We need a five-axis CNC gantry machine for marble and granite. It's for worktop and memorial shops that now saw, mill and polish on three machines and lift the stone each time. They work slabs up to 3.2 x 2.0 m, profiled all round with 130 mm wheels, and blocks up to 500 mm high that have to pass under the tool. They also want to saw 80 mm slabs upright with a 500 mm blade. Edges should be true to 0.3 mm. Count on 5 t of stone and tools up to 25 kg. The tool must lie level to either side and go right round a contour without unwinding. Their holders are ISO 40 to DIN 69871, and I want twelve on board, changed automatically. The spindle needs 10,000 rpm and 35 Nm. Rapids: 60 m/min across, 35 front to back, 30 up and down.

The shops are wet, full of abrasive slurry, and short of room. The machine gets 8 m of width with its doors open, 5.2 m of depth and 4.4 m under the crane runway. The operator's console may stand free in front. Stone comes in by overhead crane. Nobody will pour a foundation, so it has to go down in one lift on a normal concrete floor, at no more than 17 t. On site there's 400 V three-phase with 44 kW for us, air at 6 bar and water at 4 bar. It needs guards on all sides, and doors that stay locked until everything stands still.

We'd build 30 a year. Keep build cost under €190,000, or we can't sell it to a family business. How and where we make the pieces is up to you.

**Design reasoning**

**What the stone asks for**

1. **Strokes.** A 130 mm wheel going round a 3.2 x 2.0 m slab needs 3.33 x 2.13 m of travel. I take 3,800 x 2,400 mm, and 900 mm upright.

2. **Side load.** 39 Nm on a 40 mm finger bit gives 39 / 0.02 = 1,950 N. With a 245 mm tool this acts 473 mm from the tilt axis. It is the worst continuous cutting load for the head and ram.

**What moves, and what stands**

3. **The stone stands still and the bridge moves.** A fixed bridge would have to accelerate 5 t of stone plus its table, and the load would change with every job. The moving bridge with everything on it is estimated at 3.8 t, the same for every stone.

4. **One welded frame.** Separate walls would need a foundation to hold them parallel. Two box walls of 20 and 12 mm plate are welded to five cross beams, and the whole frame stands on 20 levelling feet. Stone and machine, 20 t, put about 10 kN on each foot on average, and all the stone over the middle of one beam, whose welded ends hold it down, puts up to 38 kN on each of its two, table included; each is rated 40 kN. Right over one foot it would be too much, so the cups under so heavy a stone must stand over more than one beam.

5. **Feet under the table.** The beams are 150 x 250 x 8 mm tube. All 50 kN in the middle of one beam, taken as free to turn at its ends, would bend it about 9.5 mm over the 4,640 mm between walls. Feet 1,800 mm apart cut that to 0.55 mm, at 54 MPa.

6. **Plate, not iron castings.** At 30 a year the cost aim won't carry patterns for walls, bridge and carriage. S355 weldments are stress-relieved, then the rail and rack seats are ground and drilled in line.

7. **Bridge.** A ribbed box, 660 mm high and 417 mm deep, has I ≈ 1.97 x 10⁹ mm⁴. The carriage and ram, estimated at 1.4 t, bend it 0.08 mm over the 4,900 mm between rails.

**Driving long axes through slurry**

8. **Racks for X and Y.** A 40 mm ball screw 4 m long would whirl near 22.4 / (2π·4²) x 5,130 x 0.01 = 11 Hz, or 690 rpm. At 20 mm lead it would need 3,000 rpm. Module 3 racks have no such limit.

9. **Feed forces**, at 2 m/s² plus the 1,950 N cut, before friction and the motors' own inertia:

| Axis | Needs | Rated | Drive |
|---|---|---|---|
| Y | 9.6 kN | 15.4 kN | two 20 Nm servos, 16:1 |
| X | 4.8 kN | 4.8 kN | one 20 Nm servo, 10:1 |
| Z | 5.3 kN | 12.4 kN | 30 Nm servo, 1.5:1 belt, 40 x 20 screw |

X has no rated force left for these two; its peak of 9.6 kN covers the short accelerations. One servo type serves X and both sides of Y. A 100 mm air cylinder lifts 4.7 kN of the ram's estimated 6.7 kN. If air fails, the 35 Nm motor brake holds 35 x 1.5 x 2π / 0.02 = 16.5 kN. If the belt tears, nothing holds the other 2.0 kN: the screw needs a brake of its own, which isn't in the model yet.

10. **Bellows set the wall length.** Each Y bellows closes to 38 x 4 = 152 mm. The walls run back to 4,500 mm, which leaves 235 mm for the rear cloth when the bridge reaches its buffers.

**A head that works beside stone**

11. **One arm, not a fork.** A fork puts a cheek on both sides of the spindle. With one arm, the free side ends about 120 mm from the tool axis.

12. **One cartridge for both rotary joints.** Each has a crossed-roller bearing, a 100:1 strain wave gear, a pneumatic ring brake and a hollow shaft. That makes 60 alike a year, which serves the cost aim. An 8 Nm servo through about 1.2:1 gives 700 Nm rated. The side load asks 1,950 x 0.473 = 920 Nm, so heavy cuts run with the 1,200 Nm brake closed. The spindle's 52 Nm peak would ask 1,230 Nm on the same tool, so the control caps it at 45 Nm there. That asks 1,064 Nm and leaves the brake 136 Nm for the weight of the level tool, which takes 116 Nm at most. The spindle's own unbalance must fit in the last 20 Nm; work it out before release, and lower the cap if it doesn't.

13. **Spindle.** Two 70 mm angular-contact bearings sit in front; a 50 mm roller bearing behind lets the shaft grow. The motor gives 39 Nm and 12,000 rpm inside a water jacket. Purge air leaves at the nose and keeps slurry out.

14. **Oil releases the tool.** The springs need an estimated 16 kN. Air at 6 bar would take a 184 mm piston. A booster gives 24 bar, and 88 cm² gives 21 kN.

**Water, people and tools**

15. **Drainage.** Roof-shaped pans fall 50 mm to each wall, into two gutters that end behind the machine. A tank under the front gratings catches the rest.

16. **Guards without a roof.** The crane lowers stone over the front while the bridge stands at the back. The front, its tank and the wall linings are stainless steel; the side and rear guards are coated sheet.

17. **Fourteen pockets** stand behind the table under an air-driven lid. The saw's pocket lies midway between two rack legs, so the 500 mm blade clears each by 75 mm.

**Making**

- Frame, bridge, saddles, carriage, ram: plate and tube, welded, relieved, ground, painted.
- Head arm, arm cover, C housing: A356 sand castings with draft; only seats, rims and holes are machined.
- Cartridge and spindle pieces: mostly turned; bearing seats ground where precision bearings run.
- Guards, doors, tank, console: laser-cut and folded sheet, with sawn tube for sills, posts and legs.
- Windows: routed polycarbonate. Tool forks: acetal, cut by laser and milled.
- Bought: rails, racks, reducers, servos, ball screw, bearings, bellows, vacuum pump and cups, cabinet units.

**Lines**

- One trunk runs from the console to a connector on the right wall, then through the Y, X and Z chains.
- Lines to the tilt drive and spindle pass the hollow C shaft. A free loop beside the arm pays out for the tilt.
- Each servo has one hybrid cable. A grease pump on the carriage serves blocks, racks, ball nut and C gears.

**Assembly and service**

1. Weld and grind the frame; fit Y rails, racks, table and tool rack.
2. Fit saddles and Y drives, then lower the bridge over the motors.
3. Fit X rails, then carriage and ram as one unit, then the X and Z drives.
4. Bolt on C unit, arm, B cartridge and cradle. The spindle slides in from below and comes out the same way.
5. Fit bellows, tank, panels and doors; connect the console.
6. Test the stop circuit: all drives brake, and torque goes off after 5 s.

**Check against the brief**

- Slab 3.2 x 2.0 m: met; 3,800 x 2,400 mm of travel. The doors open only 3,170 mm, so the longest slabs must come over the top, lying flat.
- 500 mm block: met; a 245 mm tool clears it by 60 mm on the 200 mm suction cups.
- 80 mm upright cut: met with the spindle's hoses on top; blade radius 250 less arm 150 leaves about 100 mm. Tilted the other way, the hoses hang lower than the arm and the cut is shallower.
- 0.3 mm edges: to be tested. The bridge bends 0.08 mm and the fully lowered ram about 0.14 mm at the tool tip, counting its length between the guide blocks; the bridge's twist, the head, guides and bearings add to that. Sum them before release; past 0.3 mm, the finishing cut must be lighter.
- 5 t of stone: not shown yet; the four cups, spread well apart under it, must bear 12.5 kN each, and more if the stone rocks, which their maker has to confirm; 54 MPa in a beam, and about 61 MPa in the 40 mm table slab where a cup stands over a fixture hole.
- 25 kg tool: met at the spindle. Held level it takes 116 Nm of the tilt drive's 700. Long storage in an acetal fork, at 17 MPa, is to be tested.
- Level both ways, right round: met; ±100° and ±270°. A 245 mm tool that points level at the edge gets round contours of up to 2.85 x 1.45 m. With a 245 mm tool held level, the swivel drive's 700 Nm allow about 1,400 N of side load while it turns, so contours in that pose need lighter cuts.
- ISO 40, twelve tools: 14 pockets, but the change isn't assured. The spindle reaches their line with only 1 mm of stroke left, and a welded rack can be further out than that, so the forks must come forward.
- 10,000 rpm, 35 Nm: each met by rating, 12,000 and 39, but not together: the 30 kW amplifier leaves about 29 Nm at 10,000 rpm. If the buyer needs both at once, 36.7 kW at the shaft asks for a larger amplifier and supply module and, with losses, pump and feeds, for more than the site's 44 kW; settle this with him before release. Front bearing temperature is to be tested.
- Rapids: met; 72, 40 and 35 m/min. In X, 1.4 t at 1.2 m/s carries about 1,000 J, which alone would use up a 1,000 J buffer. With the drives still pushing at their peaks of 9.6 and 30.8 kN over 50 mm, each X buffer must take about 1,490 J, and each of the two that stop the 3.8 t bridge about 1,300 J with the carriage at its end. Each motor's rotor and coupling, about 0.0064 kg·m², add 320 J in X and 250 J in Y. That makes 1,810 and 1,550 J; the M45 buffers are rated 2,000 J.
- Wet shop, abrasive slurry: to be tested; bellows, lip seals and purge air are drawn, but their wear and the console's fan filter are unproven.
- Room: met; 7.2 m over open doors, 4.62 m deep, 3.98 m high with the ram up.
- 17 t: about 15 t estimated, to be weighed.
- One lift, no foundation: not shown yet. The frame travels as a wide load, 3.96 m over its gutters. With 3.8 t of bridge on top, the centre of gravity lies about (9.4 x 660 + 3.8 x 2,350) / 13.2 = 1,150 mm up, and from lugs below it the machine could tip in its slings. So four lugs stand outside the walls, in line with their end plates, and take the shackles 1,530 mm up. The slings hang plumb from a lifting frame of 5.8 x 3.7 m, clear of the bridge. This frame, and locks that keep the bridge and the carriage from rolling, have still to be drawn. With the top of the ram lowered to the hood's, 1,015 mm are left under the crane runway for this frame, the hook and the height of the lift.
- 44 kW at 400 V: met; 37 kW supply module, 2.2 kW pump and 0.5 kW at 24 V make 39.7 kW. Air at 6 bar: met; brakes, lid, cylinder and booster are sized for it. Water at 4 bar: met; it gives about 28 l/min at the nozzle and through the tool.
- Locked doors: met; a standstill monitor frees the bolts. The tool rack's lid has 80 Nm behind it and could pinch a hand, so its end switches lie in the bolts' release circuit, and its valve shuts both ports while a door is unlocked. At either end the lid rests by its own weight. Guards on all sides: met; sides and rear are 2,500 mm high and the front, which the crane brings stone over, 2,200 mm. The moving bridge passes 365 mm inside the side ones and 155 mm inside those at the rear corners, and a level 245 mm tool comes within 420 mm of the front, the level saw within 380 mm. Behind guards of 1,980 mm ISO 13857 would ask at least 600 mm; at these heights it asks 100 mm at the sides and rear and, for what moves above 1,800 mm, 400 mm at the front. Where the saw rises above that, it keeps 420 mm away.
- €190,000 at 30 a year: not costed; a priced parts list must come first. Plate weldments, the shared cartridge and servo, and folded guards serve it.

design.py (build123d, millimetres) builds the pieces and their assembly, and ends with product, the parts list, where each made piece names the folder of its shop programs. Its other words: bodies: what moves as one, the first standing still; joins: how the copies of a body hold; joints: a tree, each at 0 in the pose drawn; stops: copies that meet at the end of a range; couples: gears, screws, belts and cables; cables: drawn only; order: each copy with the way it comes from, and how far; show: about six seconds of the product at work; slings: cloth or cord fast to two bodies; carries: the load of its use; yearly: how many are made in a year; spec: the ratings, loads, sizes and flows of such a product; drives: what moves each axis; tools: tool points with their payload. Part 1 of 7:

FILE: design.py
"""Five-axis stone machining centre with a one-piece frame: bridge Y, carriage X, ram Z, swivel C, tilt B and an electro-spindle."""

import contextlib
import math

from build123d import *


# ---- Strokes, and where the axes stand ----
X_STROKE, CARRIAGE_X = 3800, 930
Y_STROKE, Z_RANGE = (-1920, 480), (-640, 260)
SWITCH_TRIP, OVERRUN = 10, 30  # past the ends of the X and Y strokes: to the overtravel switches, and to the buffers
Y_RANGE = (Y_STROKE[0] - OVERRUN, Y_STROKE[1] + OVERRUN)
C_LIMIT, B_LIMIT, C_ANGLE = 270, 100, 20

# ---- Fits ----
PRESS, SHRINK, BEARING_FIT, SMALL_BEARING_FIT, SLIP, PILOT_PLAY = 0.05, 0.08, 0.02, 0.012, 0.02, 0.04  # on the diameter, all taken on the shaft
SPINDLE_FIT = 0.006  # leaves the precision bearings the light preload that they are ground for
PITCH = {4: 0.7, 5: 0.8, 6: 1, 8: 1.25, 10: 1.5, 12: 1.75, 16: 2, 20: 2.5, 24: 3}
CLEARANCE = {4: 4.5, 5: 5.5, 6: 6.6, 8: 9, 10: 11, 12: 13.5, 16: 17.5}
COUNTERBORE, COUNTERSINK = {5: 10, 6: 11, 8: 14, 10: 17, 12: 20}, 22.4
CLINCH_HOLE, EARTH_D = 6.4, 6  # for a self-clinching M5 nut and an M6 stud
WASHER = (6.4, 18, 1.6)  # ISO 7093, under the screws that bear on plastic

# ---- Profile rails after ISO 12090: width, height, screw, its grip and pitch; block width, length, height, holes along and across, thread
RAIL_45 = dict(w=45, h=38, screw="M12x35", grip=21, pitch=105, block=(120, 140, 60), holes=(80, 100), thread=12)
RAIL_35 = dict(w=34, h=29, screw="M8x30", grip=17, pitch=80, block=(100, 112, 48), holes=(62, 82), thread=10)
PAD_W, PAD_H, Z_PAD = 70, 25, 50  # seats under the rails, ground and drilled in line on the stress-relieved weldments
GUIDE_H = RAIL_45["block"][2]

# ---- Rack drives: module 3 helical, 24 teeth, 240 a turn
PINION_D, RACK_W, RACK_H, RACK_PITCH, RACK_HOLE = 76.4, 26, 29, 250, 14
RACK_OFFSET = PINION_D / 2 + 0.1  # pinion axis to the pitch line
PINION_Z = (-108, -78)  # from the face of the reducer
DECK_T = 29  # the ground plate that carries a drive
DRIVE_PLATE, DRIVE_SLOTS, SLOT_PLAY, SLOT_W = (260, 200, 20), (210, 120), 6, 14.5
DRIVE_CLAMPS, Z_PLATE_CLAMPS, CLAMP_HOLE = [(-105, 0), (105, 0)], [(0, -112), (0, 112)], 7  # hold the motor plates on the mill
REDUCER_D, REDUCER_L, REDUCER_PILOT, REDUCER_PCD, REDUCER_SHAFT = 160, 170, 130, 160, 40
X_RATIO, Y_RATIO = 10, 16
BIG_SERVO = dict(flange=174, lip=18, pilot=114.3, pcd=200, shaft=35, reach=79, key=10, corner=44, cap=44)
SMALL_SERVO = dict(flange=108, lip=10, pilot=95, pcd=115, shaft=24, reach=50, key=8, corner=35, cap=28)
FEED_SERVO_L, Z_SERVO_L, HEAD_SERVO_L = 225, 295, 142
STOP_BLOCK, STRIKER = (30, 80, 60), (80, 60, 70)
BUFFER_D, BUFFER_L, BUFFER_STROKE, BUFFER_Z = 45, 75, 50, 32  # its thread, its reach ahead of the stop block, and its height above the foot
SWITCH_D, SWITCH_L, SWITCH_Z = 12, 70, 12  # the striker passes 3 above its face

# ---- Base and table ----
BEAM_W, BEAM_H, BEAM_WALL, BEAM_Z = 150, 250, 8, 75
BEAM_TOP = BEAM_Z + BEAM_H
FRAME_Y0, FRAME_Y1, BEAM_PITCH = 760, 4500, 850  # the walls reach back far enough for the closed bellows
BEAM_YS = [*[FRAME_Y0 + BEAM_W / 2 + k * BEAM_PITCH for k in range(4)], FRAME_Y1 - BEAM_W / 2]
STRINGER_Z, STRINGER_XS = (158, 308), (-770, 770)
PAN_T, PAN_FALL, DRAIN_X, DRAIN_D = 4, 50, 2260, 60
GUTTER, GUTTER_T, GUTTER_Y = (110, 60), 3, (600, 4560)
TABLE_FOOT_XS, FOOT_PAD, KEY_HOLE = (-900, 900), (100, 25), 25
SLAB, TABLE_PAD = (2000, 900, 40), (140, 20)
TABLE_Z = BEAM_TOP + TABLE_PAD[1] + SLAB[2]
SLAB_SCREW_PITCH, FIXTURE_PITCH = (600, 850), (400, 300)

# ---- Walls (the right one; the left is its mirror image) ----
WALL_X0, WALL_X1, WALL_TOP = 2320, 2820, 1635
INNER_T, OUTER_T, RIB_T, WALL_TOP_T, FOOT_T, FOOT_X1 = 20, 12, 15, 30, 25, 2930
WALL_Z0, WALL_Z1 = BEAM_Z + FOOT_T, WALL_TOP - WALL_TOP_T
RIB_PITCH = (FRAME_Y1 - FRAME_Y0 - RIB_T) / 5
WALL_MIDDLE, RIB_HOLE_ZS = (WALL_X0 + INNER_T + WALL_X1 - OUTER_T) / 2, [(WALL_Z0 + WALL_Z1) / 2 + dz for dz in (-350, 350)]
BAY_YS = [FRAME_Y0 + RIB_T / 2 + (k + 0.5) * RIB_PITCH for k in range(5)]
LEVEL_POINTS = [(2875, y) for y in (900, 2050, 3200, 4350)] + [(2440, y) for y in (BAY_YS[0], BAY_YS[4])]
FOOT_SPINDLE = 140
HAUNCH, HAUNCH_L, HAUNCH_YS, HAUNCH_T = 290, 800, (1300, 2500), 8
LUG_YS, LUG_Z = (FRAME_Y0, FRAME_Y1 - FOOT_T), 1530  # in line with the ends of the walls; the centre of gravity lies about 1150 up
LEAD_HOLE = (BAY_YS[3], 760)  # through the inner plate
Y_RAIL_X, Y_RAIL_MID, Y_RAIL_L = 2450, 2630, 3360
Y_PINION_X, Y_PINION_Y, Y_RACK_L, Y_STOP_X = 2625, 3490, 2750, 2725
Y_BELLOWS = dict(x=(2345, 2815), z=(1645, 1780), fold=40, folds=(38, 38), lip=1815)  # each opens to 2750
BELLOWS_FRAME, CLOTH = 8, 1.5  # a fold closes to 4
SPLASH_Z, SPLASH_L, SPLASH_T, BAFFLE_X = (945, 1805), 1640, 2, 2060
Y_CHAIN_X, Y_CHAIN_R, Y_TRAY_Y, Y_TRAY_Z = 2960, 190, (2150, 3700), 1370
Y_CHAIN_LOOP, CHAIN_BRACKET_L = 3490, 80  # the loop stays ahead of the return panel with the buffer pressed home
INLET_Y, INLET_Z = 1580, 560  # base connector
PUMP_AT, MANIFOLD_AT = (3000, 480), (1190, 760)  # vacuum, on the left wall
CUP_D, CUP_H, CUP_PITCH, CUPS_AT = 160, 200, (300, 300), (-1750, 1210)  # they carry the stone clear of the table

# ---- Saddles and bridge ----
SOLE_Y, SOLE_Z = (2988, 3716), WALL_TOP + PAD_H + GUIDE_H
Y_BLOCK_YS = (3060, 3350, 3640)
DISTRIBUTOR_X, Y_RACK_GREASE_Y = 2775, 3320
SADDLE_X0, SADDLE_KNEE, SADDLE_TOP, CHEEK_T, CHEEK_YS = 2030, (2160, 1825), 2006, 20, (3262, 3694)
FLANGE_T, FLANGE_Y, END_T = 24, (3222, 3760), 8
BRIDGE_X, BRIDGE_Y, BRIDGE_Z = 2770, (3283, 3700), (2030, 2690)
FRONT_T, BACK_T, CHORD_T, WEB_T, BRIDGE_END_T, BRIDGE_END_Y = 20, 12, 15, 12, 25, 3110
WEB_XS = (-2300, -1380, -460, 460, 1380, 2300)
X_RAIL_ZS, X_RAIL_L, X_BLOCK_X, X_STOP_Z = (2120, 2600), 5040, 430, 2360
X_PINION, X_RACK_L = (-245, 3395), 4250
X_BELLOWS = dict(y=(3165, 3500), z=(1970, 2840), bevel=100, fold=50, folds=46, lip=3134)  # each opens to 4170
X_TRAY_X, X_CHAIN_Y, X_CHAIN_LOOP, X_CHAIN_R = (-2700, -250), 3550, -1230, 155

# ---- Carriage (x from its middle) ----
PLATE_BACK = BRIDGE_Y[0] - PAD_H - GUIDE_H
PLATE_T, PLATE_X, PLATE_Z = 39, 512, (1990, 3095)
PLATE_FRONT = PLATE_BACK - PLATE_T
SHELF_Z, TOWER_X, TOWER_T, TOP_T = BRIDGE_Z[1] + PAD_H + GUIDE_H, 400, 20, 20
TOP_Z = PLATE_Z[1] + TOP_T
HOOD_BACK, HOOD_TOP, HOOD_T, BOX_X, BOX_Y = 3600, 3385, 2, (455, 760), 2890
Z_RAIL_X, Z_RAIL_L, Z_BLOCK_ZS = 120, 1640, (2360, 2950)
SCREW_Y, SCREW_D, SCREW_LEAD, NUT_Z, NUT_L, NUT_D = 3111, 40, 20, 2675, 100, 63
SUPPORT_W, SUPPORT_Y0, RING_BUFFER = 130, 3067, 15
LOWER_SUPPORT_Z = (PLATE_Z[0], NUT_Z + Z_RANGE[0] - RING_BUFFER)
THRUST_Z0 = NUT_Z + NUT_L + Z_RANGE[1] + RING_BUFFER
THRUST_Z = (THRUST_Z0, THRUST_Z0 + 60)
THRUST_BEARING, STEADY_BEARING = (30, 62, 50), (25, 52, 15)  # bore, outside, width
Z_TEETH, Z_PULLEYS, Z_BELT_CENTRES, Z_BELT_Z = (36, 24), (91.7, 61.1), 280, (3152, 3188)  # 8M belt
Z_PLATE, Z_PLATE_SLOTS = (196, 270, 20), (120, 224)
BALANCE_W, BALANCE_BORE, BALANCE_ROD, BALANCE_Z = 114, 100, 25, (1995, 3010)
BALANCE_AT = (240, PLATE_FRONT - BALANCE_W / 2)
Z_CHAIN_X, Z_CHAIN_Y, Z_CHAIN_LOW = (325, 705), 2961, 2410
HOSE_DUCT, HOSE_DUCT_WALL, HOSE_DUCT_Z = (30, 50), 2, 2320
LUBRICATOR_X, LUBRICATOR_Z, REGULATOR_AT = (-375, -180), (2005, 2335), (-225, 2780)
TRAY_T, TRAY_Y = 6, 2690
BOARD, BOARD_AT, BOARD_HOLES, STANDOFF_H = (120, 80, 1.6), (330, 3470), (108, 68), 12
VALVES_AT, BOOSTER_X, BOOSTER_Y, BOOSTER_W = (590, 3470), (140, 460), 3215, 80
GREASE_PORT, GREASE_Y = (-280, 2200), PLATE_BACK + 15  # the grease lines run behind the plate
X_RACK_GREASE, FLOW_SWITCH_AT = (-90, 3360), (590, 3565)

# ---- Ram (x and y from its axis) ----
RAM_HALF, RAM_WALL, RAM_BACK_T, RAM_Z, RAM_FOOT_T, RAM_CAP_T = 150, 12, 20, (2039, 3685), 39, 15
RAM_Y = PLATE_FRONT - RAIL_35["block"][2] - Z_PAD - RAM_HALF
COVER_HALF, COVER_T, COVER_BACK = 170, 2.5, 165
COVER_SEAM = -100  # the right side is welded on, as so deep a channel would hit the brake's ram
DUCT_X, DUCT_Y, DUCT_Z, DUCT_HOLE = 365, (-20, 120), 3150, (50, 3560)
HATCH, HATCH_Z = (290, 305), 2220
HUB_Z, C_HOUSING_Z, C_PLATE_T, C_FLOOR_T = 1705, (1765, 1985), 15, 32
C_BOLTS = [(x, y) for x in (-140, 140) for y in (-140, 122)]
C_DOWELS, RAM_DOWELS = [(-161, 40), (161, -60)], [(-143, -10), (143, -10)]  # below and above the C motor plate

# ---- Rotary cartridge, the same for C and B (z from the hub's face inward)
HUB_D, HUB_PILOT, HUB_PCD, HUB_BORE, HUB_DOWEL_ANGLE = 140, 80, 112, 50, 15
RING_D, RING_PCD, HOUSING_PILOT, HOUSING_PLAY = 280, 256, 236, 0.15
SEAL_Z, CLAMP_Z, HOUSING_Z, SEAT_Z, ROLLER_Z, FLEX_Z, SPLINE_Z, CAP_Z, CAP_END = 4, 22, 38, 60, 44, 72, 114, 136, 236
ROLLER, ROLLER_PCD, SEAL, THIN_BEARING = (90, 210, 25), 187, (140, 170, 12), (70, 90, 10)
SPLINE_D, SPLINE_PCD, FLEX_PCD, WAVE_RATIO, CAP_PCD = 170, 150, 70, 100, 105
FLEX_PILOT, FLEX_PILOT_L = 56, 4
INPUT_BORE, INPUT_SEAT, INPUT_Z, INPUT_KEY, TUBE_T = 53, 65, (108, 279.5), 6, 2
WHEEL_Z, WHEEL_HUB_D = (250, 274), 78
CLIP, CLIP_GROOVE = (63.1, 70.1, 0.8), 1.1  # spiral retaining ring: bore, outside, thickness
PINION_HUB_D, PINION_HUB_TOP, KEYWAY_PLAY = 44, -5, 0.05
MODULE, WHEEL_TEETH, PINION_TEETH, BACKLASH = 2, 46, 38, 0.1
C_CENTRES = MODULE * (WHEEL_TEETH + PINION_TEETH) / 2
B_TEETH, B_PULLEYS, B_CENTRES, B_PLATE_T, B_SLIDE, B_SLOT_W = (72, 60), (114.6, 95.5), 195, 12, 3, 8.6  # 5M belt

# ---- Head (origin on the C hub's face, y toward the arm) ----
B_DROP, B_HUB_Y, SPINDLE_OFFSET = 347, 15, 145
ARM_FRONT, ARM_WALL_Y, ARM_RIM, ARM_HALF, NECK_T, NECK_RIM = 78, 107, 245, 150, 39, 53
ARM_ROWS = [(ARM_FRONT, 150, 0, 20), (135, 149, -14, 34), (190, 147.5, -40, 48), (ARM_RIM, 146, -60, 58)]  # y, half width, top, corner
ARM_ROOM = [(ARM_WALL_Y, 130, -22, 16), (150, 130, -43, 26), (205, 129.5, -72, 38), (ARM_RIM + 4, 129, -77, 42)]
COVER_ROWS = [(ARM_RIM, 146, -60, 58), (322, 143, -63, 56)]
COVER_STEP, COVER_WALL = (306, -255), 7
CRADLE_HALF, CRADLE_D, CRADLE_Z, SLEEVE_D, ACCESS_D = 115, 295, (-128, 92), 190, 136
ARM_CABLE_HOLE, C_AIR_HOLE = (72, -125), (108, -108)
WATER_WAY = (94, -94)  # drilled through one corner of the cradle
CRADLE_COVER = (150, 185, 3)

# ---- Spindle (origin on the B axis)
GAUGE_Z, TAPER_D, TAPER_L, NOSE_D = -228, 44.45, 66, 88  # ISO 40 after DIN 2079, 7:24
FRONT_BEARING, FRONT_BEARING_ZS, REAR_BEARING, REAR_BEARING_Z = (70, 110, 20), (-208, -168), (50, 80, 16), 100
ROTOR_SEAT, ROTOR_D, STATOR_D, JACKET_D, MOTOR_Z, SHAFT_TOP = 64, 90.6, 150, 176, (-95, 55), 145
FLANGE_D, FLANGE_PCD, SLEEVE_Z0, NOSE_Z, NOSE_HOUSING_D = 226, 208, -143, (-215, -155), 186
JACKET_Z0, JACKET_PCD, JACKET_RING_ZS = -135, 161, (-125, 78)
WATER_GROOVE_D, WATER_GROOVE_Z, WEIR_GAP = 160, (-110, 62), 25
REAR_CAP_TOP, CYLINDER_D, CYLINDER_TOP, PISTON_D, TOP_CAP_TOP, CYLINDER_PCD = 118, 140, 222, 110, 240, 126
PISTON_Z, PISTON_TIP, PISTON_ROD, RETURN_SPRING_L = (196, 212), 171, 28, 15
ROD_SEAL_Z = 232  # stays in the top cap's bore through the piston's whole stroke
NUT_LAND, CLAMPED_Z, RELEASED_Z, ENCODER_Z, ENCODER_D = (160, 165), 161, 156, 126, 77.4
SOCKET_X, SOCKET_D, SOCKET_FLANGE, LEAD_D, PORT_ANGLE = 86, 46, (70, 24, 6), 18, 60
SPRING_Z, SPRING_BORE, DRAWBAR_D, DRAWBAR_Z = (-99, 135), 36, 16, (-128, 153)
GRIPPER_BORE, GRIPPER_Z = 23, (-145, -109)  # below this bore the fingers have room to open; with no tool the gripper rises 3 and stops on its end
DRIVE_KEY, DRIVE_KEY_R, TOOL_REACH = (17, 15.9, 11.5), 34, 245
GROOVE_Z, GROOVE_D, GROOVE_W, GROOVE_FLANK = -11.1, 56.25, 3.75, 30  # the V of a DIN 69871 A 40 holder: middle, root, width of the root

# ---- Tool rack ----
RACK_BEAM, RACK_BEAM_WALL, RACK_BEAM_X, RACK_BEAM_Y, RACK_BEAM_TOP = 100, 6, 2000, 3625, 700
RACK_LEG_XS, RACK_LEG_T = [670 * (k - 2.5) for k in range(6)], 20
POCKET_Y, POCKET_XS, SAW_X, FORK_T = 3535, [-850 + 220 * k for k in range(13)], -1340, 8
FORK_SEAT, FORK_LIP, TONGUE_W, TONGUE_Y, KEY_ROOM_Y = 56.4, 3.7, 16, 23.3, 42
FORK_FLANK = math.tan(math.radians(GROOVE_FLANK))
STORED_Z = FORK_LIP - GROOVE_Z - GROOVE_W / 2 - (FORK_SEAT - GROOVE_D) / 2 * FORK_FLANK
LID_Y, LID_Z, LID_PIVOT, LID_T, LID_END_T, LID_X, LID_OPEN = (3470, 3790), (712, 820), (3760, 785), 1.5, 12, 1996, 100
LID_TUBE, LID_TUBE_WALL, LID_PIN_D, LID_SQUARE, LEDGE = 50, 2, 20, 14, (50, 20)
SETTER_AT = (2120, 3404)

# ---- Guards ----
HALF_WIDTH, SILL_D, SILL_Z, GUARD_TOP, TUBE_WALL = 3160, 120, (125, 275), 2200, 6
SIDE_Z = (SILL_Z[1], 2500)  # the sides and rear stand higher than the front, as the bridge moves close inside them
LEG, LEG_PLATE, LEG_HOLES = 60, (300, 8), (65, 170, 240)
SIDE_Y, SIDE_PANEL_W, PANEL_D, PANEL_T, SEAM_ZS = (560, 3800), 810, 50, 2, (897.5, 1577.5)
SIDE_FOOT_YS, OVAL, OVAL_Z = (2220, 3000, 3760), (360, 580), 1400
FRONT_X, FRONT_Y, GAUGE_AT = 1590, 68, (2900, 1560)
POST, POST_WALL, TIE_PLATE, TIE_PLATE_Z = 50, 5, (130, 8), (268, 330)  # the frame behind each fixed front panel, and its tie to the base
POST_Y, TIE_X = SILL_D - POST / 2, FRONT_X + PANEL_T + POST / 2
CORNER_GUARD_X, SADDLE_GAP = 2970, 130  # round the rear end of each wall; the gap leaves an arm room after ISO 13854
EYE = [(2040, 1775), (2350, 1725), (2540, 1660), (2630, 1540), (2570, 1425), (2320, 1245), (2040, 1110)]  # window of the fixed panels
DOOR_W, DOOR_D, DOOR_Z0, DOOR_OPEN = 2000, 45, 280, (1600, 1180)  # right, left
DOOR_SHUT, DOOR_WIDE_OPEN = 15, 1600  # a shut leaf stands off the middle by its soft edge
DOOR_WINDOWS, WINDOW_TOP, WINDOW_LOW, WINDOW_R = ((130, 790), (920, 1575)), 1820, 798, 5700
TRACK_X, TRACK_Y, TRACK_H, SLIDER_XS, DOOR_BAR, DOOR_BAR_WALL, DOOR_BAR_Z = (120, 3140), 22, 12, (200, 1450), 40, 3, 300
GUIDE_X, INTERLOCK_X, HANDLE_AT = (1800, 1900), 1720, (60, 1325)
BOLT_Z, BOLT_D, BOLT_THROW = GUARD_TOP + 12, 10, 12  # of the guard lock
PANE_T, GASKET_T, PANE_LAP = 5, 2, 40
CLAMP_T, STUD_D, STUD_PITCH, PANE_HOLE = 2, 6, 300, 8  # a frame on flush studs holds each pane from inside
TANK_X, TANK_Z, TANK_T, GRATING_W, GRATING_SLOT_PITCH, GRATING_T, GRATING_RIB = 1750, (130, 262), 3, 1160, 58, 5, 60
OUTLET_D, OUTLET_WALL, OUTLET_AT = 42.4, 2, (660, 168)  # sludge settles below it
REAR_Y, REAR_TOP, REAR_PANEL_W, REAR_WINDOW = FRAME_Y1 - 60, SIDE_Z[1], 773, (600, 1240, 1890)
SUPPLY_BOX_AT = (660, 690)

# ---- Console (origin under the middle of its front) ----
CONSOLE_AT, CONSOLE_ANGLE = (1490, -2304), -58
CONSOLE_HALF, CONSOLE_D, CONSOLE_Z, CONSOLE_T, CONSOLE_RIM, PLINTH_L = 200, 1240, (120, 1680), 2.5, 25, 900
PANEL_Z, SHELF_TOP, FLAP_Z, LOCK_Z, ISOLATOR_AT = (1060, 1385), 880, (660, 820), 350, (115, 1570)
MOUNT_X, MOUNT_Y, MOUNT_Z, MOUNT_T = -180, (160, 1170), (260, 1150), 5
LOW_ROW, HIGH_ROW = 500, 920  # the heavy units hang low, by the fan
UNITS = {  # on the mounting plate: width, height, depth, then where each one hangs
    "Supply module": ((150, 380, 270), [(420, LOW_ROW)]), "Spindle amplifier": ((150, 380, 270), [(585, LOW_ROW)]),
    "Servo amplifier": ((90, 380, 270), [(y, LOW_ROW) for y in (720, 820, 920)]), "Numerical control": ((110, 380, 170), [(1000, HIGH_ROW)]),
    "Line filter": ((140, 300, 130), [(260, LOW_ROW)]), "Contactor": ((90, 140, 130), [(280, HIGH_ROW)]),
    "Power supply": ((110, 150, 125), [(480, HIGH_ROW)]), "Safety relay": ((45, 120, 115), [(640, HIGH_ROW)]), "Earth bar": ((90, 120, 30), [(1090, LOW_ROW - 100)]),
    "Pump starter": ((45, 140, 130), [(375, HIGH_ROW)]), "Standstill monitor": ((45, 120, 115), [(700, HIGH_ROW)]), "Braking resistor": ((100, 300, 150), [(840, HIGH_ROW)]),
}
FAN_Z, OUTLET_Z, CONSOLE_GLAND_Z = 520, 1500, 230
SIDE_X, SIDE_LIP, SIDE_EDGE, SEAL_W = CONSOLE_HALF + GASKET_T, 36, 14, 26  # the side sheets lie on gaskets, over lips and posts
END_POST, MIDDLE_POST, CONSOLE_POST_WALL = (20, 50), (20, 60), 3
FLAP_OPENING, POCKET_D = (220, (FLAP_Z[0] + 30, FLAP_Z[1] - 45)), 40


# ======== Features that many pieces share ========

X, Y, Z = Vector(1, 0, 0), Vector(0, 1, 0), Vector(0, 0, 1)
HERE, CUT = Location(), Mode.SUBTRACT
ON_BASE = (Align.CENTER, Align.CENTER, Align.MIN)


def stand(point, up=Z, along=None):
    return Location(Plane(origin=point, x_dir=along, z_dir=up))


def level(z):
    return Plane.XY.offset(z)


def across_x(x):
    """Sketch in (y, z); extrudes toward +x."""
    return Plane.YZ.offset(x)


def across_y(y):
    """Sketch in (x, z); extrudes toward -y."""
    return Plane.XZ.offset(-y)


def facing(y):
    """Sketch in (-x, z); extrudes toward +y."""
    return Plane((0, y, 0), -X, Y)


def span(middle, size):
    return middle - size / 2, middle + size / 2


def spaced(count, pitch, middle=0):
    return [middle + (k - (count - 1) / 2) * pitch for k in range(count)]


def grid(sizes, z, middle=(0, 0)):
    return [(x, y, z) for x in span(middle[0], sizes[0]) for y in span(middle[1], sizes[1])]


def circle(pcd, count, z, start=0):
    turns = [math.radians(start + 360 * k / count) for k in range(count)]
    return [(pcd / 2 * math.cos(a), pcd / 2 * math.sin(a), z) for a in turns]


def block(x, y, z, mode=Mode.ADD):
    with Locations((sum(x) / 2, sum(y) / 2, sum(z) / 2)):
        Box(abs(x[1] - x[0]), abs(y[1] - y[0]), abs(z[1] - z[0]), mode=mode)


def rods(points, way, d, length, mode=Mode.ADD):
    with Locations(*[stand(p, way) for p in points]):
        Cylinder(d / 2, length, align=ON_BASE, mode=mode)


def disc(d, z, mode=Mode.ADD):
    rods([(0, 0, z[0])], Z, d, z[1] - z[0], mode)


def patch(u, v, radius=0, mode=Mode.ADD):
    """A rectangle in the open sketch."""
    with Locations((sum(u) / 2, sum(v) / 2)):
        if radius:
            RectangleRounded(abs(u[1] - u[0]), abs(v[1] - v[0]), radius, mode=mode)
        else:
            Rectangle(abs(u[1] - u[0]), abs(v[1] - v[0]), mode=mode)


def window(plane, u, v, depth, radius=0):
    with BuildSketch(plane) as opening:
        patch(u, v, radius)
    extrude(opening.sketch, depth, mode=CUT)


def outline(plane, points):
    """A closed polygon, drawn either way round; a point's third number rounds that corner."""
    if sum(a[0] * b[1] - a[1] * b[0] for a, b in zip(points, [*points[1:], points[0]])) < 0:
        points = points[::-1]
    with BuildSketch() as shape:
        Polygon(*[p[:2] for p in points], align=None)
        for u, v, radius in [p for p in points if len(p) == 3 and p[2]]:
            fillet(shape.vertices().sort_by_distance((u, v, 0))[0], radius)
    return plane * shape.sketch


def turned(*points):
    """Revolves (diameter, z) points about z; a point's third number chamfers that corner."""
    corners = [Vector(p[0] / 2, p[1]) for p in points]
    profile = []
    for k, (p, corner) in enumerate(zip(points, corners)):
        ends = (corners[k - 1], corners[(k + 1) % len(corners)])
        profile += [corner + (end - corner).normalized() * p[2] for end in ends] if len(p) == 3 else [corner]
    revolve(outline(Plane.XZ, [(p.X, p.Y) for p in profile]), Axis.Z)


def bend_radius(t):
    return t if t < 3 else 1.5 * t


def strip(plane, points, t):
    """The section of a folded sheet: points follow one face to its sharp corners, and the metal lies to their left."""
    ways = [(Vector(b) - Vector(a)).normalized() for a, b in zip(points, points[1:])]
    near, far = [], []
    for k, p in enumerate(points):
        before, after = ways[max(k - 1, 0)], ways[min(k, len(ways) - 1)]
        other, turn = Vector(p) + Z.cross(before + after) * (t / (1 + before.dot(after))), before.cross(after).Z
        radii = (0, 0) if abs(turn) < 1e-6 else (bend_radius(t) + t, bend_radius(t))[::1 if turn > 0 else -1]
        near.append((*p, radii[0]))
        far.append((other.X, other.Y, radii[1]))
    return outline(plane, near + far[::-1])


def tray(plane, u, v, depth, t, open_below=0):
    """A panel on the plane, its four edges folded along the plane's normal, with relieved corners. open_below: no lower flange, and the side flanges start so much higher."""
    relief = bend_radius(t) + t + 0.5
    along_u = Plane(plane.from_local_coords((u[0] + relief, 0, 0)), plane.y_dir, plane.x_dir)
    along_v = Plane(plane.from_local_coords((0, v[1] - relief, 0)), plane.x_dir, -plane.y_dir)
    lower = [(v[0], 0)] if open_below else [(v[0], depth), (v[0], 0)]
    extrude(strip(along_u, [*lower, (v[1], 0), (v[1], depth)], t), u[1] - u[0] - 2 * relief, plane.x_dir)
    extrude(strip(along_v, [(u[0], depth), (u[0], 0), (u[1], 0), (u[1], depth)], t), v[1] - v[0] - relief - (open_below or relief), -plane.y_dir)


def tube(plane, u, v, wall, length):
    """A length of rectangular hollow section."""
    with BuildSketch(plane) as section:
        patch(u, v, 2 * wall)
        patch((u[0] + wall, u[1] - wall), (v[0] + wall, v[1] - wall), wall, CUT)
    extrude(section.sketch, length)


def blind_holes(points, way, d, depth, core=None, beyond=0):
    """Holes that end in a drill's point; a thread goes on as its core hole."""
    core = core or d
    with BuildPart() as drill:
        turned((0, 0), (d, 0), (d, depth), *([(core, depth), (core, depth + beyond)] if beyond else []), (0, depth + beyond + 0.3 * core))
    with Locations(*[stand(p, way) for p in points]):
        add(drill.part, mode=CUT)


def blind_threads(points, way, d, depth):
    blind_holes(points, way, d, depth, round(d - PITCH[d], 1), 2 * PITCH[d])


def key(d, width, z, mode=Mode.ADD):
    """A DIN 6885 key on the +x side of a shaft, or its keyway in a hub."""
    high, wide = (3, width + KEYWAY_PLAY) if mode == CUT else (2.8, width)
    block((0, d / 2 + high), span(0, wide), z, mode)


def mirrored(v):
    return Vector(-v.X, v.Y, v.Z)


def heading(frame, way):
    return (frame * Pos(way)).position - frame.position


class Screws:
    """Screws of one size. points: where the heads bear; way: out of the work; grip: what they pass before their thread;
    frames: where the pattern stands in the machine; both: it is repeated on the left side; nut: the piece that lies
    behind the grip and a sheet of that thickness. All are class 12.9 or stainless, and set in thread-locker."""

    seats = {}

    def __init__(self, size, points, way, grip, frames=(HERE,), both=False, head="Screw", nut=None, sheet=0, washer=False):
        self.d, self.length = (int(n) for n in size[1:].split("x"))
        self.points, self.way, self.grip, self.sheet, self.copies, self.nuts, self.washers = [Vector(p) for p in points], way, grip, sheet, [], [], []
        places = [((f * Pos(p)).position, heading(f, way)) for f in frames for p in self.points]
        for point, out in places + [(mirrored(p), mirrored(w)) for p, w in places if both]:
            self.copies.append(self.listed(f"{head} {size}", point + out * WASHER[2] * washer, out))
            if washer:
                self.washers.append(self.listed(f"Large washer M{self.d}", point, out))
            if nut:
                self.nuts.append(self.listed(f"{nut} M{self.d}", point - out * (grip + sheet), -out))

    def listed(self, piece, point, out):
        self.seats.setdefault(piece, []).append(stand(point, out))
        return f"{piece}-{len(self.seats[piece])}", out

    def seen(self, frame, depth):
        """The pattern in another piece's coordinates, so deep under the heads, and the way in."""
        return [(frame * Pos(p - self.way * depth)).position for p in self.points], heading(frame, -self.way)

    def threads(self, depth=None, frame=HERE):
        points, way = self.seen(frame, self.grip)
        return [thread(self.d, p, p + way * (depth or self.length - self.grip + 3)) for p in points]


def thread(d, start, end, male=False, pitch=None):
    return {"male": male, "d": d, "pitch": pitch or PITCH[d], "from": list(start), "to": list(end)}


def clear(*sets, frame=HERE):
    for s in sets:
        rods(*s.seen(frame, 0), CLEARANCE[s.d], s.grip, CUT)
        if s.sheet:
            rods(*s.seen(frame, s.grip), CLINCH_HOLE, s.sheet, CUT)


def counterbored(s, depth, frame=HERE):
    clear(s, frame=frame)
    rods(*s.seen(frame, -depth), COUNTERBORE[s.d], depth, CUT)


def tapped(*sets, depth=None, frame=HERE):
    """Threads right through, or as deep as a bought part has them."""
    for s in sets:
        rods(*s.seen(frame, s.grip), s.d, depth or s.length - s.grip + 30, CUT)


def tapped_blind(*sets, frame=HERE):
    for s in sets:
        blind_threads(*s.seen(frame, s.grip), s.d, math.ceil(s.length - s.grip + 1.5 * PITCH[s.d]))


def pair(part, symmetric, shifts=(HERE,)):
    """Copies on the right, then their mirror images on the left, of a piece that is symmetric across the axis named."""
    c = part.bounding_box().center()
    flip = {"x": Pos(-2 * c.X, 0, 0), "y": Pos(0, 2 * c.Y, 0) * Rot(0, 0, 180), "z": Pos(0, 0, 2 * c.Z) * Rot(0, 180, 0)}[symmetric]
    return [shift * part for shift in shifts] + [Pos(mirrored(shift.position)) * flip * part for shift in shifts]


def along_y(values):
    return [Pos(0, y, 0) for y in values]


def placed(part, frames):
    return [frame * part for frame in frames]


# ======== Where the links and units stand ========

CARRIAGE = Pos(CARRIAGE_X, 0, 0)
RAM = CARRIAGE * Pos(0, RAM_Y, 0)
C_JOINT = RAM * Pos(0, 0, HUB_Z)
HEAD = C_JOINT * Rot(0, 0, C_ANGLE)
B_IN_HEAD = stand((0, B_HUB_Y, -B_DROP), Y, X)
B_JOINT = HEAD * B_IN_HEAD
SPINDLE = HEAD * Pos(0, -SPINDLE_OFFSET, -B_DROP)
B_IN_SPINDLE = SPINDLE.inverse() * B_JOINT
JOINTS, OUTPUTS = [C_JOINT, B_JOINT], [HEAD, B_JOINT]
CONSOLE = Pos(*CONSOLE_AT, 0) * Rot(0, 0, CONSOLE_ANGLE)
SIDES = (1, -1)

Y_SEAT, X_SEAT = WALL_TOP + PAD_H, BRIDGE_Y[0] - PAD_H
Y_RAILS = [stand((s * Y_RAIL_X, Y_RAIL_MID, Y_SEAT), Z, Y) for s in SIDES]
X_RAILS = [stand((0, X_SEAT, z), -Y, X) for z in X_RAIL_ZS]
Z_RAILS = [RAM * stand((s * Z_RAIL_X, RAM_HALF + Z_PAD, RAM_Z[0] + Z_RAIL_L / 2), Y, Z) for s in SIDES]
Y_BLOCKS = [stand((s * Y_RAIL_X, y, Y_SEAT), Z, Y) for s in SIDES for y in Y_BLOCK_YS]
X_BLOCKS = [stand((CARRIAGE_X + s * X_BLOCK_X, X_SEAT, z), -Y, X) for z in X_RAIL_ZS for s in SIDES]
Z_BLOCKS = [RAM * stand((s * Z_RAIL_X, RAM_HALF + Z_PAD, z), Y, Z) for s in SIDES for z in Z_BLOCK_ZS]
Y_RACKS = [stand((s * (Y_PINION_X - RACK_OFFSET), Y_PINION_Y + sum(Y_STROKE) / 2, Y_SEAT), Z, Y * -s) for s in SIDES]
X_RACK = stand((X_PINION[0], X_PINION[1] - RACK_OFFSET, BRIDGE_Z[1] + PAD_H), Z, X)
X_DRIVE = Pos(*X_PINION, SHELF_Z + DECK_T)
DRIVES = [stand((s * Y_PINION_X, Y_PINION_Y, SOLE_Z + DECK_T), Z, Y * -s) for s in SIDES] + [CARRIAGE * X_DRIVE]
REDUCERS = [d * Pos(0, 0, DRIVE_PLATE[2]) for d in DRIVES]
FEED_SERVOS = [r * Pos(0, 0, REDUCER_L) for r in REDUCERS]
SCREW_AXIS = Pos(0, SCREW_Y, 0)
BALL_SCREW = CARRIAGE * SCREW_AXIS
Z_MOTOR_PLATE = Pos(0, SCREW_Y + Z_BELT_CENTRES, TOP_Z)
Z_SERVO = CARRIAGE * Z_MOTOR_PLATE * Rot(180, 0, 0)
C_SERVO_IN_RAM = Pos(0, -C_CENTRES, C_HOUSING_Z[1] + C_PLATE_T) * Rot(0, 0, 90)
B_SERVO_IN_JOINT = Pos(0, -B_CENTRES, CAP_END) * Rot(180, 0, 0)
HEAD_SERVOS = [RAM * C_SERVO_IN_RAM, B_JOINT * B_SERVO_IN_JOINT]
HEAD_SERVO_CASES = [HEAD_SERVOS[0] * Rot(0, 0, 90), HEAD_SERVOS[1]]  # the plug of C looks to the left, away from the twisting lines

# A stop's origin lies on its foot, in the face that the buffer stands on; its x points at the striker
STOP_GAP = STRIKER[0] / 2 + BUFFER_L
Y_STOPS = [stand((s * Y_STOP_X, Y_BLOCK_YS[1] + end - way * STOP_GAP, WALL_TOP), Z, Y * way) for s in SIDES for end, way in zip(Y_RANGE, SIDES)]
X_STOPS = [stand((-way * (X_STROKE / 2 + OVERRUN + STOP_GAP), BRIDGE_Y[0], X_STOP_Z), -Y, X * way) for way in SIDES]
STOPS = Y_STOPS + X_STOPS
SWITCHES = [stop * Pos(BUFFER_L + OVERRUN - SWITCH_TRIP, 0, 0) for stop in STOPS]
STRIKERS = [stand((s * Y_STOP_X, Y_BLOCK_YS[1], SOLE_Z), -Z, Y) for s in SIDES] + [stand((CARRIAGE_X, PLATE_BACK, X_STOP_Z), Y, X)]

FEET, TABLE_FEET = [Pos(s * x, y, 0) for s in SIDES for x, y in LEVEL_POINTS], [Pos(x, y, 0) for y in BEAM_YS[:4] for x in TABLE_FOOT_XS]
SLABS = [Pos(x, y, TABLE_Z) for y in spaced(3, SLAB[1], FRAME_Y0 + 1.5 * SLAB[1]) for x in span(0, SLAB[0])]
FORKS = [Pos(x, POCKET_Y, RACK_BEAM_TOP) for x in [SAW_X, *POCKET_XS]]
STORED_IN, STORED_TOOLS = (0, 3, 5, 7, 8), ("Saw blade-1", "Profile wheel-1", "Core drill-1", "Profile wheel-2", "Core drill-2")
STORED = [FORKS[k] * Pos(0, 0, STORED_Z) * Rot(0, 0, 90) for k in STORED_IN]
HOLDERS = [SPINDLE * Pos(0, 0, GAUGE_Z), *STORED]
DOORS = [Pos(s * opened, 0, 0) for s, opened in zip(SIDES, DOOR_OPEN)]
LEGS = [stand((s * (HALF_WIDTH - LEG / 2), LEG / 2, 0), Z, Y) for s in SIDES] + [Pos(-100, LEG / 2, 0)]
SIDE_PANELS = [stand((s * HALF_WIDTH, y, 0), Z, Y * s) for s in SIDES for y in spaced(4, SIDE_PANEL_W, sum(SIDE_Y) / 2)]
GLAZED = (0, 3, 4, 7)
SIDE_PANEL_NAMES = ("Window panel-1", "Side panel-1", "Side panel-2", "Window panel-2", "Inlet panel-1", "Side panel-3", "Side panel-4", "Window panel-3")
CORNER_W, SEAM_Y = SIDE_Y[0] - SILL_D, LEG / 2
CORNERS = [stand((s * HALF_WIDTH, SILL_D + CORNER_W / 2, 0), Z, Y * s) for s in SIDES]
REAR_PANELS = [Pos(s * (WALL_X0 - (k + 0.5) * REAR_PANEL_W), REAR_Y, 0) for s in SIDES for k in (0, 1)]
REAR_MIDDLE_W = 2 * WALL_X0 - 4 * REAR_PANEL_W
GRATINGS = [Pos(x, 0, 0) for x in spaced(3, GRATING_W + 2)]
CUPS = [Pos(p) for p in grid(CUP_PITCH, TABLE_Z, CUPS_AT)]
DISTRIBUTORS = [Pos(s * DISTRIBUTOR_X, Y_PINION_Y, SOLE_Z + DECK_T) for s in SIDES]



def rail_screws(size, length, frames):
    return Screws(size["screw"], [(x, 0, size["grip"]) for x in spaced(math.ceil(length / size["pitch"]), size["pitch"])], Z, size["grip"], frames)


def rack_screws(length, frames):
    return Screws("M8x35", [(x, -RACK_HOLE, 20) for x in spaced(length // RACK_PITCH, RACK_PITCH)], Z, 20, frames)


def servo_screws(size, servo, frames):
    return Screws(size, circle(servo["pcd"], 4, servo["lip"], 45), Z, servo["lip"], frames)


def panel_screws(points, way, grip, frames=(HERE,), size="M6x12", **more):
    return Screws(size, points, way, grip, frames, head="Button screw", **more)


Y_RAIL_SCREWS, X_RAIL_SCREWS = rail_screws(RAIL_45, Y_RAIL_L, Y_RAILS), rail_screws(RAIL_45, X_RAIL_L, X_RAILS)
Z_RAIL_SCREWS = rail_screws(RAIL_35, Z_RAIL_L, Z_RAILS)
Y_RACK_SCREWS, X_RACK_SCREWS = rack_screws(Y_RACK_L, Y_RACKS), rack_screws(X_RACK_L, [X_RACK])
Y_BLOCK_SCREWS = Screws("M12x45", grid(RAIL_45["holes"], GUIDE_H + DECK_T), Z, DECK_T, Y_BLOCKS)
X_BLOCK_SCREWS = Screws("M12x55", grid(RAIL_45["holes"], GUIDE_H + PLATE_T), Z, PLATE_T, X_BLOCKS)
Z_BLOCK_SCREWS = Screws("M10x55", grid(RAIL_35["holes"], RAIL_35["block"][2] + PLATE_T), Z, PLATE_T, Z_BLOCKS)
DRIVE_SCREWS = Screws("M12x45", grid(DRIVE_SLOTS, DRIVE_PLATE[2]), Z, DRIVE_PLATE[2], DRIVES)
REDUCER_SCREWS = Screws("M10x25", circle(REDUCER_PCD, 4, 11, 45), -Z, DRIVE_PLATE[2] - 11, DRIVES)
FEED_SERVO_SCREWS = servo_screws("M12x35", BIG_SERVO, FEED_SERVOS)
Z_SERVO_SCREWS = servo_screws("M12x35", BIG_SERVO, [Z_SERVO])
C_SERVO_SCREWS = servo_screws("M8x20", SMALL_SERVO, HEAD_SERVOS[:1])
B_SERVO_SCREWS = Screws("M8x30", circle(SMALL_SERVO["pcd"], 4, -B_PLATE_T, 45), -Z, B_PLATE_T + SMALL_SERVO["lip"], HEAD_SERVOS[1:])


def set_screws(d, length, servo, way, z, frames):
    """Their tips bear on a motor's shaft, a quarter turn from its key."""
    return Screws(f"M{d}x{length}", [way * ((servo["shaft"] - SLIP) / 2 + length) + Z * z], way, 0, frames, head="Set screw")


Z_MOTOR_PULLEY, B_MOTOR_PULLEY = BALL_SCREW * Pos(0, Z_BELT_CENTRES, 0), B_JOINT * Pos(0, -B_CENTRES, 0)
COUPLING_SET_SCREWS, PINION_SET_SCREW = set_screws(8, 16, BIG_SERVO, Y, REDUCER_L - 30, REDUCERS), set_screws(6, 10, SMALL_SERVO, Y, PINION_HUB_TOP - 7, HEAD_SERVOS[:1])
Z_PULLEY_SET_SCREW, B_PULLEY_SET_SCREW = set_screws(6, 8, BIG_SERVO, -Y, sum(Z_BELT_Z) / 2, [Z_MOTOR_PULLEY]), set_screws(6, 20, SMALL_SERVO, Y, sum(WHEEL_Z) / 2, [B_MOTOR_PULLEY])
Z_PLATE_SCREWS = Screws("M12x35", grid(Z_PLATE_SLOTS, Z_PLATE[2]), Z, Z_PLATE[2], [CARRIAGE * Z_MOTOR_PLATE])
SLAB_SCREWS = Screws("M12x45", [(x, y, -13) for x in spaced(4, SLAB_SCREW_PITCH[0]) for y in span(0, SLAB_SCREW_PITCH[1])], Z, SLAB[2] - 13, SLABS)
BRIDGE_BOLTS = Screws("M16x45", [(x, y, BRIDGE_Z[0]) for x in spaced(3, 310, 2400) for y in (FLANGE_Y[0] + 21, FLANGE_Y[1] - 22)], Z, FLANGE_T, both=True)


# The end frames of the bellows are screwed on by a lip that stands out beyond the cloth
X_LIP_HOLES, Y_FRAME_HOLES = [(X_BELLOWS["lip"] + 11, z) for z in spaced(3, 230, 2290)], [(x, Y_BELLOWS["lip"] - 13) for x in spaced(2, 340, sum(Y_BELLOWS["x"]) / 2)]
X_FRAME_FACES = [(-BRIDGE_X, 1), (CARRIAGE_X - PLATE_X - END_T, -1), (CARRIAGE_X + PLATE_X + END_T, 1), (BRIDGE_X, -1)]
Y_FRAME_FACES = [(FRAME_Y0 + RIB_T, 1), (SOLE_Y[0] - END_T, -1), (SOLE_Y[1] + END_T, 1), (FRAME_Y1 - RIB_T, -1)]
X_FRAME_SCREWS = [panel_screws([(x + way * BELLOWS_FRAME, y, z) for y, z in X_LIP_HOLES], X * way, BELLOWS_FRAME, size="M6x14") for x, way in X_FRAME_FACES]
Y_FRAME_SCREWS = [panel_screws([(x, y + way * BELLOWS_FRAME, z) for x, z in Y_FRAME_HOLES], Y * way, BELLOWS_FRAME, size="M6x16", both=True) for y, way in Y_FRAME_FACES]
SPLASH_SCREWS = panel_screws([(WALL_X0 - SPLASH_T, FRAME_Y0 + y, z) for y in spaced(2, SPLASH_L - 200, SPLASH_L / 2) for z in (1000, 1550)], -X, SPLASH_T, along_y([0, SPLASH_L]), both=True)
BAFFLE_SCREWS = panel_screws([(WALL_X0 - SPLASH_T, FRAME_Y0 + 2 * SPLASH_L + 50, z) for z in spaced(2, 420, sum(SPLASH_Z) / 2)], -X, SPLASH_T, both=True)
Y_TRAY_SCREWS = panel_screws([(WALL_X1 + 3, y, Y_TRAY_Z + 120) for y in spaced(3, 700, sum(Y_TRAY_Y) / 2)], X, 3)
INLET_SCREWS = Screws("M6x16", [(WALL_X1 + 6, INLET_Y, z) for z in span(INLET_Z, 160)], X, 6)
X_TRAY_SCREWS = panel_screws([(x, X_CHAIN_Y, BRIDGE_Z[1] + 3) for x in spaced(3, 1000, sum(X_TRAY_X) / 2)], Z, 3)
PUMP_SCREWS = Screws("M10x25", [(-WALL_X1 - 12, y, z) for y in span(PUMP_AT[0], 340) for z in span(PUMP_AT[1], 240)], -X, 12)
MANIFOLD_SCREWS = Screws("M6x50", [(40 - WALL_X0, y, MANIFOLD_AT[1]) for y in span(MANIFOLD_AT[0], 210)], X, 40)
DISTRIBUTOR_SCREWS = Screws("M6x45", [(0, y, 30) for y in span(0, 70)], Z, 30, DISTRIBUTORS)

THRUST_SCREWS = Screws("M10x55", [(x, PLATE_BACK, z) for x in span(0, 100) for z in (THRUST_Z[0] + 11, THRUST_Z[0] + 33)], Y, PLATE_T, [CARRIAGE])
STEADY_SCREWS = Screws("M10x55", [(x, PLATE_BACK, sum(LOWER_SUPPORT_Z) / 2) for x in span(0, 100)], Y, PLATE_T, [CARRIAGE])
RETAINER_SCREWS = Screws("M6x16", circle(76, 4, THRUST_Z[1] + 6, 45), Z, 6, [BALL_SCREW])
NUT_SCREWS = Screws("M8x25", [p for a in (-30, 30) for p in circle(78, 2, NUT_Z, a)], -Z, 14, [BALL_SCREW])
NUT_BLOCK_SCREWS = Screws("M10x100", [(x, PLATE_FRONT - 16, NUT_Z + z) for x in span(0, 104) for z in (48, 78)], Y, PLATE_FRONT - 16 - RAM_Y - RAM_HALF, [CARRIAGE])
BALANCE_SCREWS = Screws("M10x55", [(x, PLATE_BACK, z) for x in span(BALANCE_AT[0], 80) for z in (BALANCE_Z[0] + 15, BALANCE_Z[1] - 20)], Y, PLATE_T, [CARRIAGE])
ROD_SCREW = Screws("M16x45", [(*BALANCE_AT, RAM_Z[1] + RAM_CAP_T)], Z, RAM_CAP_T, [CARRIAGE])
LUBRICATOR_SCREWS = Screws("M8x50", [(sum(LUBRICATOR_X) / 2, PLATE_BACK, z) for z in (2030, 2270)], Y, PLATE_T, [CARRIAGE])
REGULATOR_SCREWS = Screws("M6x50", [(x, PLATE_BACK, REGULATOR_AT[1] - 40) for x in span(REGULATOR_AT[0], 40)], Y, PLATE_T, [CARRIAGE])
DRIP_SCREWS = panel_screws([(x, PLATE_FRONT + PLATE_T / 2, PLATE_Z[0] - TRAY_T) for x in (-440, -140, 140, 440)], -Z, TRAY_T, [CARRIAGE], "M8x20")
HOOD_SCREWS = [panel_screws([(x, HOOD_BACK + HOOD_T, TOP_Z - 10) for x in (-340, 180, 700)], Y, HOOD_T, [CARRIAGE]),
               panel_screws([(x, PLATE_FRONT - HOOD_T, TOP_Z - 10) for x in (-340, 380)], -Y, HOOD_T, [CARRIAGE]),
               panel_screws([(BOX_X[1] + HOOD_T, y, TOP_Z - 10) for y in (BOX_Y + 40, PLATE_FRONT - 40)], X, HOOD_T, [CARRIAGE])]
TOWER_SCREWS = panel_screws([(x, HOOD_BACK + HOOD_T, z) for x in span(0, 2 * TOWER_X - TOWER_T) for z in (SHELF_Z + 70, PLATE_Z[1] - 40)], Y, HOOD_T, [CARRIAGE])
BOARD_SCREWS = Screws("M4x8", grid(BOARD_HOLES, TOP_Z + STANDOFF_H + BOARD[2], BOARD_AT), Z, BOARD[2], [CARRIAGE])
VALVE_SCREWS = Screws("M6x16", [(x, VALVES_AT[1], TOP_Z + 6) for x in span(VALVES_AT[0], 190)], Z, 6, [CARRIAGE])
BOOSTER_SCREWS = Screws("M6x16", [(x, BOOSTER_Y, TOP_Z + 6) for x in span(sum(BOOSTER_X) / 2, 344)], Z, 6, [CARRIAGE])
FLOW_SWITCH_SCREWS = Screws("M6x16", [(x, FLOW_SWITCH_AT[1], TOP_Z + 6) for x in span(FLOW_SWITCH_AT[0], 100)], Z, 6, [CARRIAGE])
COVER_SCREWS = [panel_screws([(s * COVER_HALF, y, z) for y in (RAM_WALL / 2 - RAM_HALF, RAM_HALF - RAM_BACK_T / 2) for z in (RAM_Z[0] + 60, RAM_Z[1] - 60)], X * s, COVER_T, [RAM]) for s in SIDES]
HATCH_SCREWS = panel_screws([(x, -COVER_HALF - 2, z) for x in span(0, HATCH[0] - 24) for z in span(HATCH_Z, HATCH[1] - 24)], -Y, 2, [RAM], "M5x8", nut="Clinch nut", sheet=COVER_T)
HEAD_BOLTS = Screws("M16x260", [(x, y, C_HOUSING_Z[0]) for x, y in C_BOLTS], -Z, RAM_Z[0] - RAM_FOOT_T - C_HOUSING_Z[0], [RAM])

RING_SCREWS = Screws("M8x65", circle(RING_PCD, 8, SEAL_Z + 9, 22.5), -Z, SEAT_Z - SEAL_Z - 9, JOINTS)
OUTER_RING_SCREWS = Screws("M8x30", circle(ROLLER_PCD, 12, ROLLER_Z + 9), -Z, ROLLER[2] - 9, JOINTS)
INNER_RING_SCREWS = Screws("M8x30", circle(HUB_PCD, 12, ROLLER_Z + ROLLER[2] - 9, 15), Z, ROLLER[2] - 9, OUTPUTS)
FLEX_SCREWS = Screws("M10x25", circle(FLEX_PCD, 12, FLEX_Z + 11), Z, 11, OUTPUTS)
SPLINE_SCREWS = Screws("M8x50", circle(SPLINE_PCD, 6, CAP_Z + 14, 30), Z, CAP_Z + 14 - SPLINE_Z, JOINTS)
NECK_SCREWS = Screws("M10x55", circle(HUB_PCD, 6, 2 - NECK_T), -Z, NECK_T - 2, [HEAD], head="Countersunk screw")
CRADLE_GRIP = SPINDLE_OFFSET + B_HUB_Y - 104
CRADLE_SCREWS = Screws("M10x75", circle(HUB_PCD, 6, -CRADLE_GRIP), -Z, CRADLE_GRIP, [B_JOINT])
B_PLATE_SCREWS = Screws("M6x16", circle(CAP_PCD, 4, CAP_END + 5.5, 45), Z, 5.5, [B_JOINT])

ARM_COVER_POINTS = [(x, z - B_DROP) for x, z, _ in circle(272, 6, 0)[3:] + circle(272, 6, 0)[:1]] + [(s * x, z) for s in SIDES for x, z in ((136, -200), (70, -70))]
ARM_COVER_SCREWS = Screws("M5x40", [(x, ARM_RIM + 30, z) for x, z in ARM_COVER_POINTS], Y, 30, [HEAD])
ACCESS_SCREWS = panel_screws([(x, -CRADLE_HALF - 4, z) for x, z, _ in circle(ACCESS_D + 18, 4, 0, 45)], -Y, 4, [SPINDLE], "M5x12")
CRADLE_COVER_Z = CRADLE_Z[1] - 4 - CRADLE_COVER[1] / 2
CRADLE_COVER_SCREWS = panel_screws([(-CRADLE_HALF - CRADLE_COVER[2], y, z) for y in span(0, CRADLE_COVER[0] - 24) for z in span(CRADLE_COVER_Z, CRADLE_COVER[1] - 24)], -X, CRADLE_COVER[2], [SPINDLE], "M5x12")
FLANGE_SCREWS = Screws("M8x45", circle(FLANGE_PCD, 6, NOSE_Z[1], 0), -Z, CRADLE_Z[0] - NOSE_Z[1], [SPINDLE])
NOSE_CAP_SCREWS = Screws("M6x16", circle(150, 6, NOSE_Z[0] - 4), -Z, 4, [SPINDLE])
JACKET_SCREWS = Screws("M6x60", circle(JACKET_PCD, 6, JACKET_Z0 - 48, 30), -Z, 48, [SPINDLE])
REAR_CAP_SCREWS = Screws("M6x35", circle(JACKET_PCD, 6, REAR_CAP_TOP, 30), Z, REAR_CAP_TOP - CRADLE_Z[1], [SPINDLE])
SOCKET_Z = (CRADLE_Z[1] + REAR_CAP_TOP) / 2
SOCKET_SCREWS = Screws("M5x16", [(SOCKET_X + SOCKET_FLANGE[2], y, SOCKET_Z) for y in span(0, 58)], X, SOCKET_FLANGE[2], [SPINDLE])
CYLINDER_SCREWS = Screws("M6x130", circle(CYLINDER_PCD, 4, TOP_CAP_TOP, 45), Z, TOP_CAP_TOP - REAR_CAP_TOP, [SPINDLE])
UNION_SCREWS = Screws("M5x12", circle(70, 2, TOP_CAP_TOP + 5), Z, 5, [SPINDLE])
KEY_SCREWS = Screws("M5x16", circle(2 * DRIVE_KEY_R, 2, GAUGE_Z - 2), -Z, 6, [SPINDLE])

FORK_SCREWS = Screws("M6x16", [(0, y, FORK_T) for y in span(RACK_BEAM_Y + RACK_BEAM / 2 - POCKET_Y, 50)], Z, FORK_T, FORKS, washer=True)
ACTUATOR_SCREWS = Screws("M8x25", [(RACK_BEAM_X + LID_END_T + 14, LID_PIVOT[0], z) for z in span(LID_PIVOT[1], 130)], X, 14)
LID_SET_SCREWS = Screws("M6x20", [(s * (LID_X - LID_END_T / 2), LID_PIVOT[0] + d / 2 + 20, LID_PIVOT[1]) for s, d in zip(SIDES, (LID_SQUARE, LID_PIN_D))], Y, 0, head="Set screw")
SETTER_SCREWS = Screws("M8x20", [(x, SETTER_AT[1], BEAM_TOP + 10) for x in span(SETTER_AT[0], 110)], Z, 10)
LEG_SCREWS = Screws("M6x16", [(x, 0, SILL_Z[0] - LEG_PLATE[1]) for x in LEG_HOLES], -Z, LEG_PLATE[1], LEGS)
TRACK_SCREWS = Screws("M5x12", [(x, TRACK_Y, SILL_Z[1] + 6) for x in spaced(8, 410, sum(TRACK_X) / 2)], Z, 6, both=True)
TANK_SCREWS = [panel_screws([(x, y + way * TANK_T, 215) for x in spaced(4, 1000)], Y * way, TANK_T) for y, way in ((SILL_D, 1), (FRAME_Y0, -1))]
FRONT_SCREWS = Screws("M8x65", [(x, POST_Y, SILL_Z[1] + PANEL_T + POST) for x in spaced(3, 680, (FRONT_X + HALF_WIDTH) / 2)], Z, PANEL_T + POST, both=True)
TIE_SCREWS = Screws("M8x20", [(x, FRAME_Y0 - TIE_PLATE[1], 292) for x in span(TIE_X, 90)], -Y, TIE_PLATE[1], both=True)


def panel_feet(width, z, frames):
    return panel_screws([(x, SEAM_Y, z + PANEL_T) for x in span(0, width - 160)], Z, PANEL_T, frames)


SIDE_FEET, CORNER_FEET = panel_feet(SIDE_PANEL_W, SILL_Z[1], SIDE_PANELS), panel_feet(CORNER_W, SILL_Z[1], CORNERS)
REAR_FEET, REAR_MIDDLE_FEET = panel_feet(REAR_PANEL_W, BEAM_TOP, REAR_PANELS), panel_feet(REAR_MIDDLE_W, BEAM_TOP, [Pos(0, REAR_Y, 0)])
SIDE_SEAMS = panel_screws([(HALF_WIDTH - SEAM_Y, SIDE_Y[0] + k * SIDE_PANEL_W - PANEL_T, z) for k in range(5) for z in SEAM_ZS], -Y, 2 * PANEL_T, both=True, nut="Nut")
REAR_SEAMS = panel_screws([(WALL_X0 - k * REAR_PANEL_W - PANEL_T, REAR_Y + SEAM_Y, z) for k in (1, 2) for z in SEAM_ZS], -X, 2 * PANEL_T, both=True, nut="Nut")
REAR_WALL_SCREWS = panel_screws([(WALL_X0 - PANEL_T, REAR_Y + SEAM_Y, z) for z in SEAM_ZS], -X, PANEL_T, both=True)
RETURN_SCREWS = panel_screws([(WALL_X1 + PANEL_T, SIDE_Y[1] + SEAM_Y, z) for z in SEAM_ZS], X, PANEL_T, both=True)
POST_SCREWS = panel_screws([(HALF_WIDTH - SEAM_Y, SILL_D + PANEL_T, z) for z in SEAM_ZS], Y, PANEL_T, both=True)
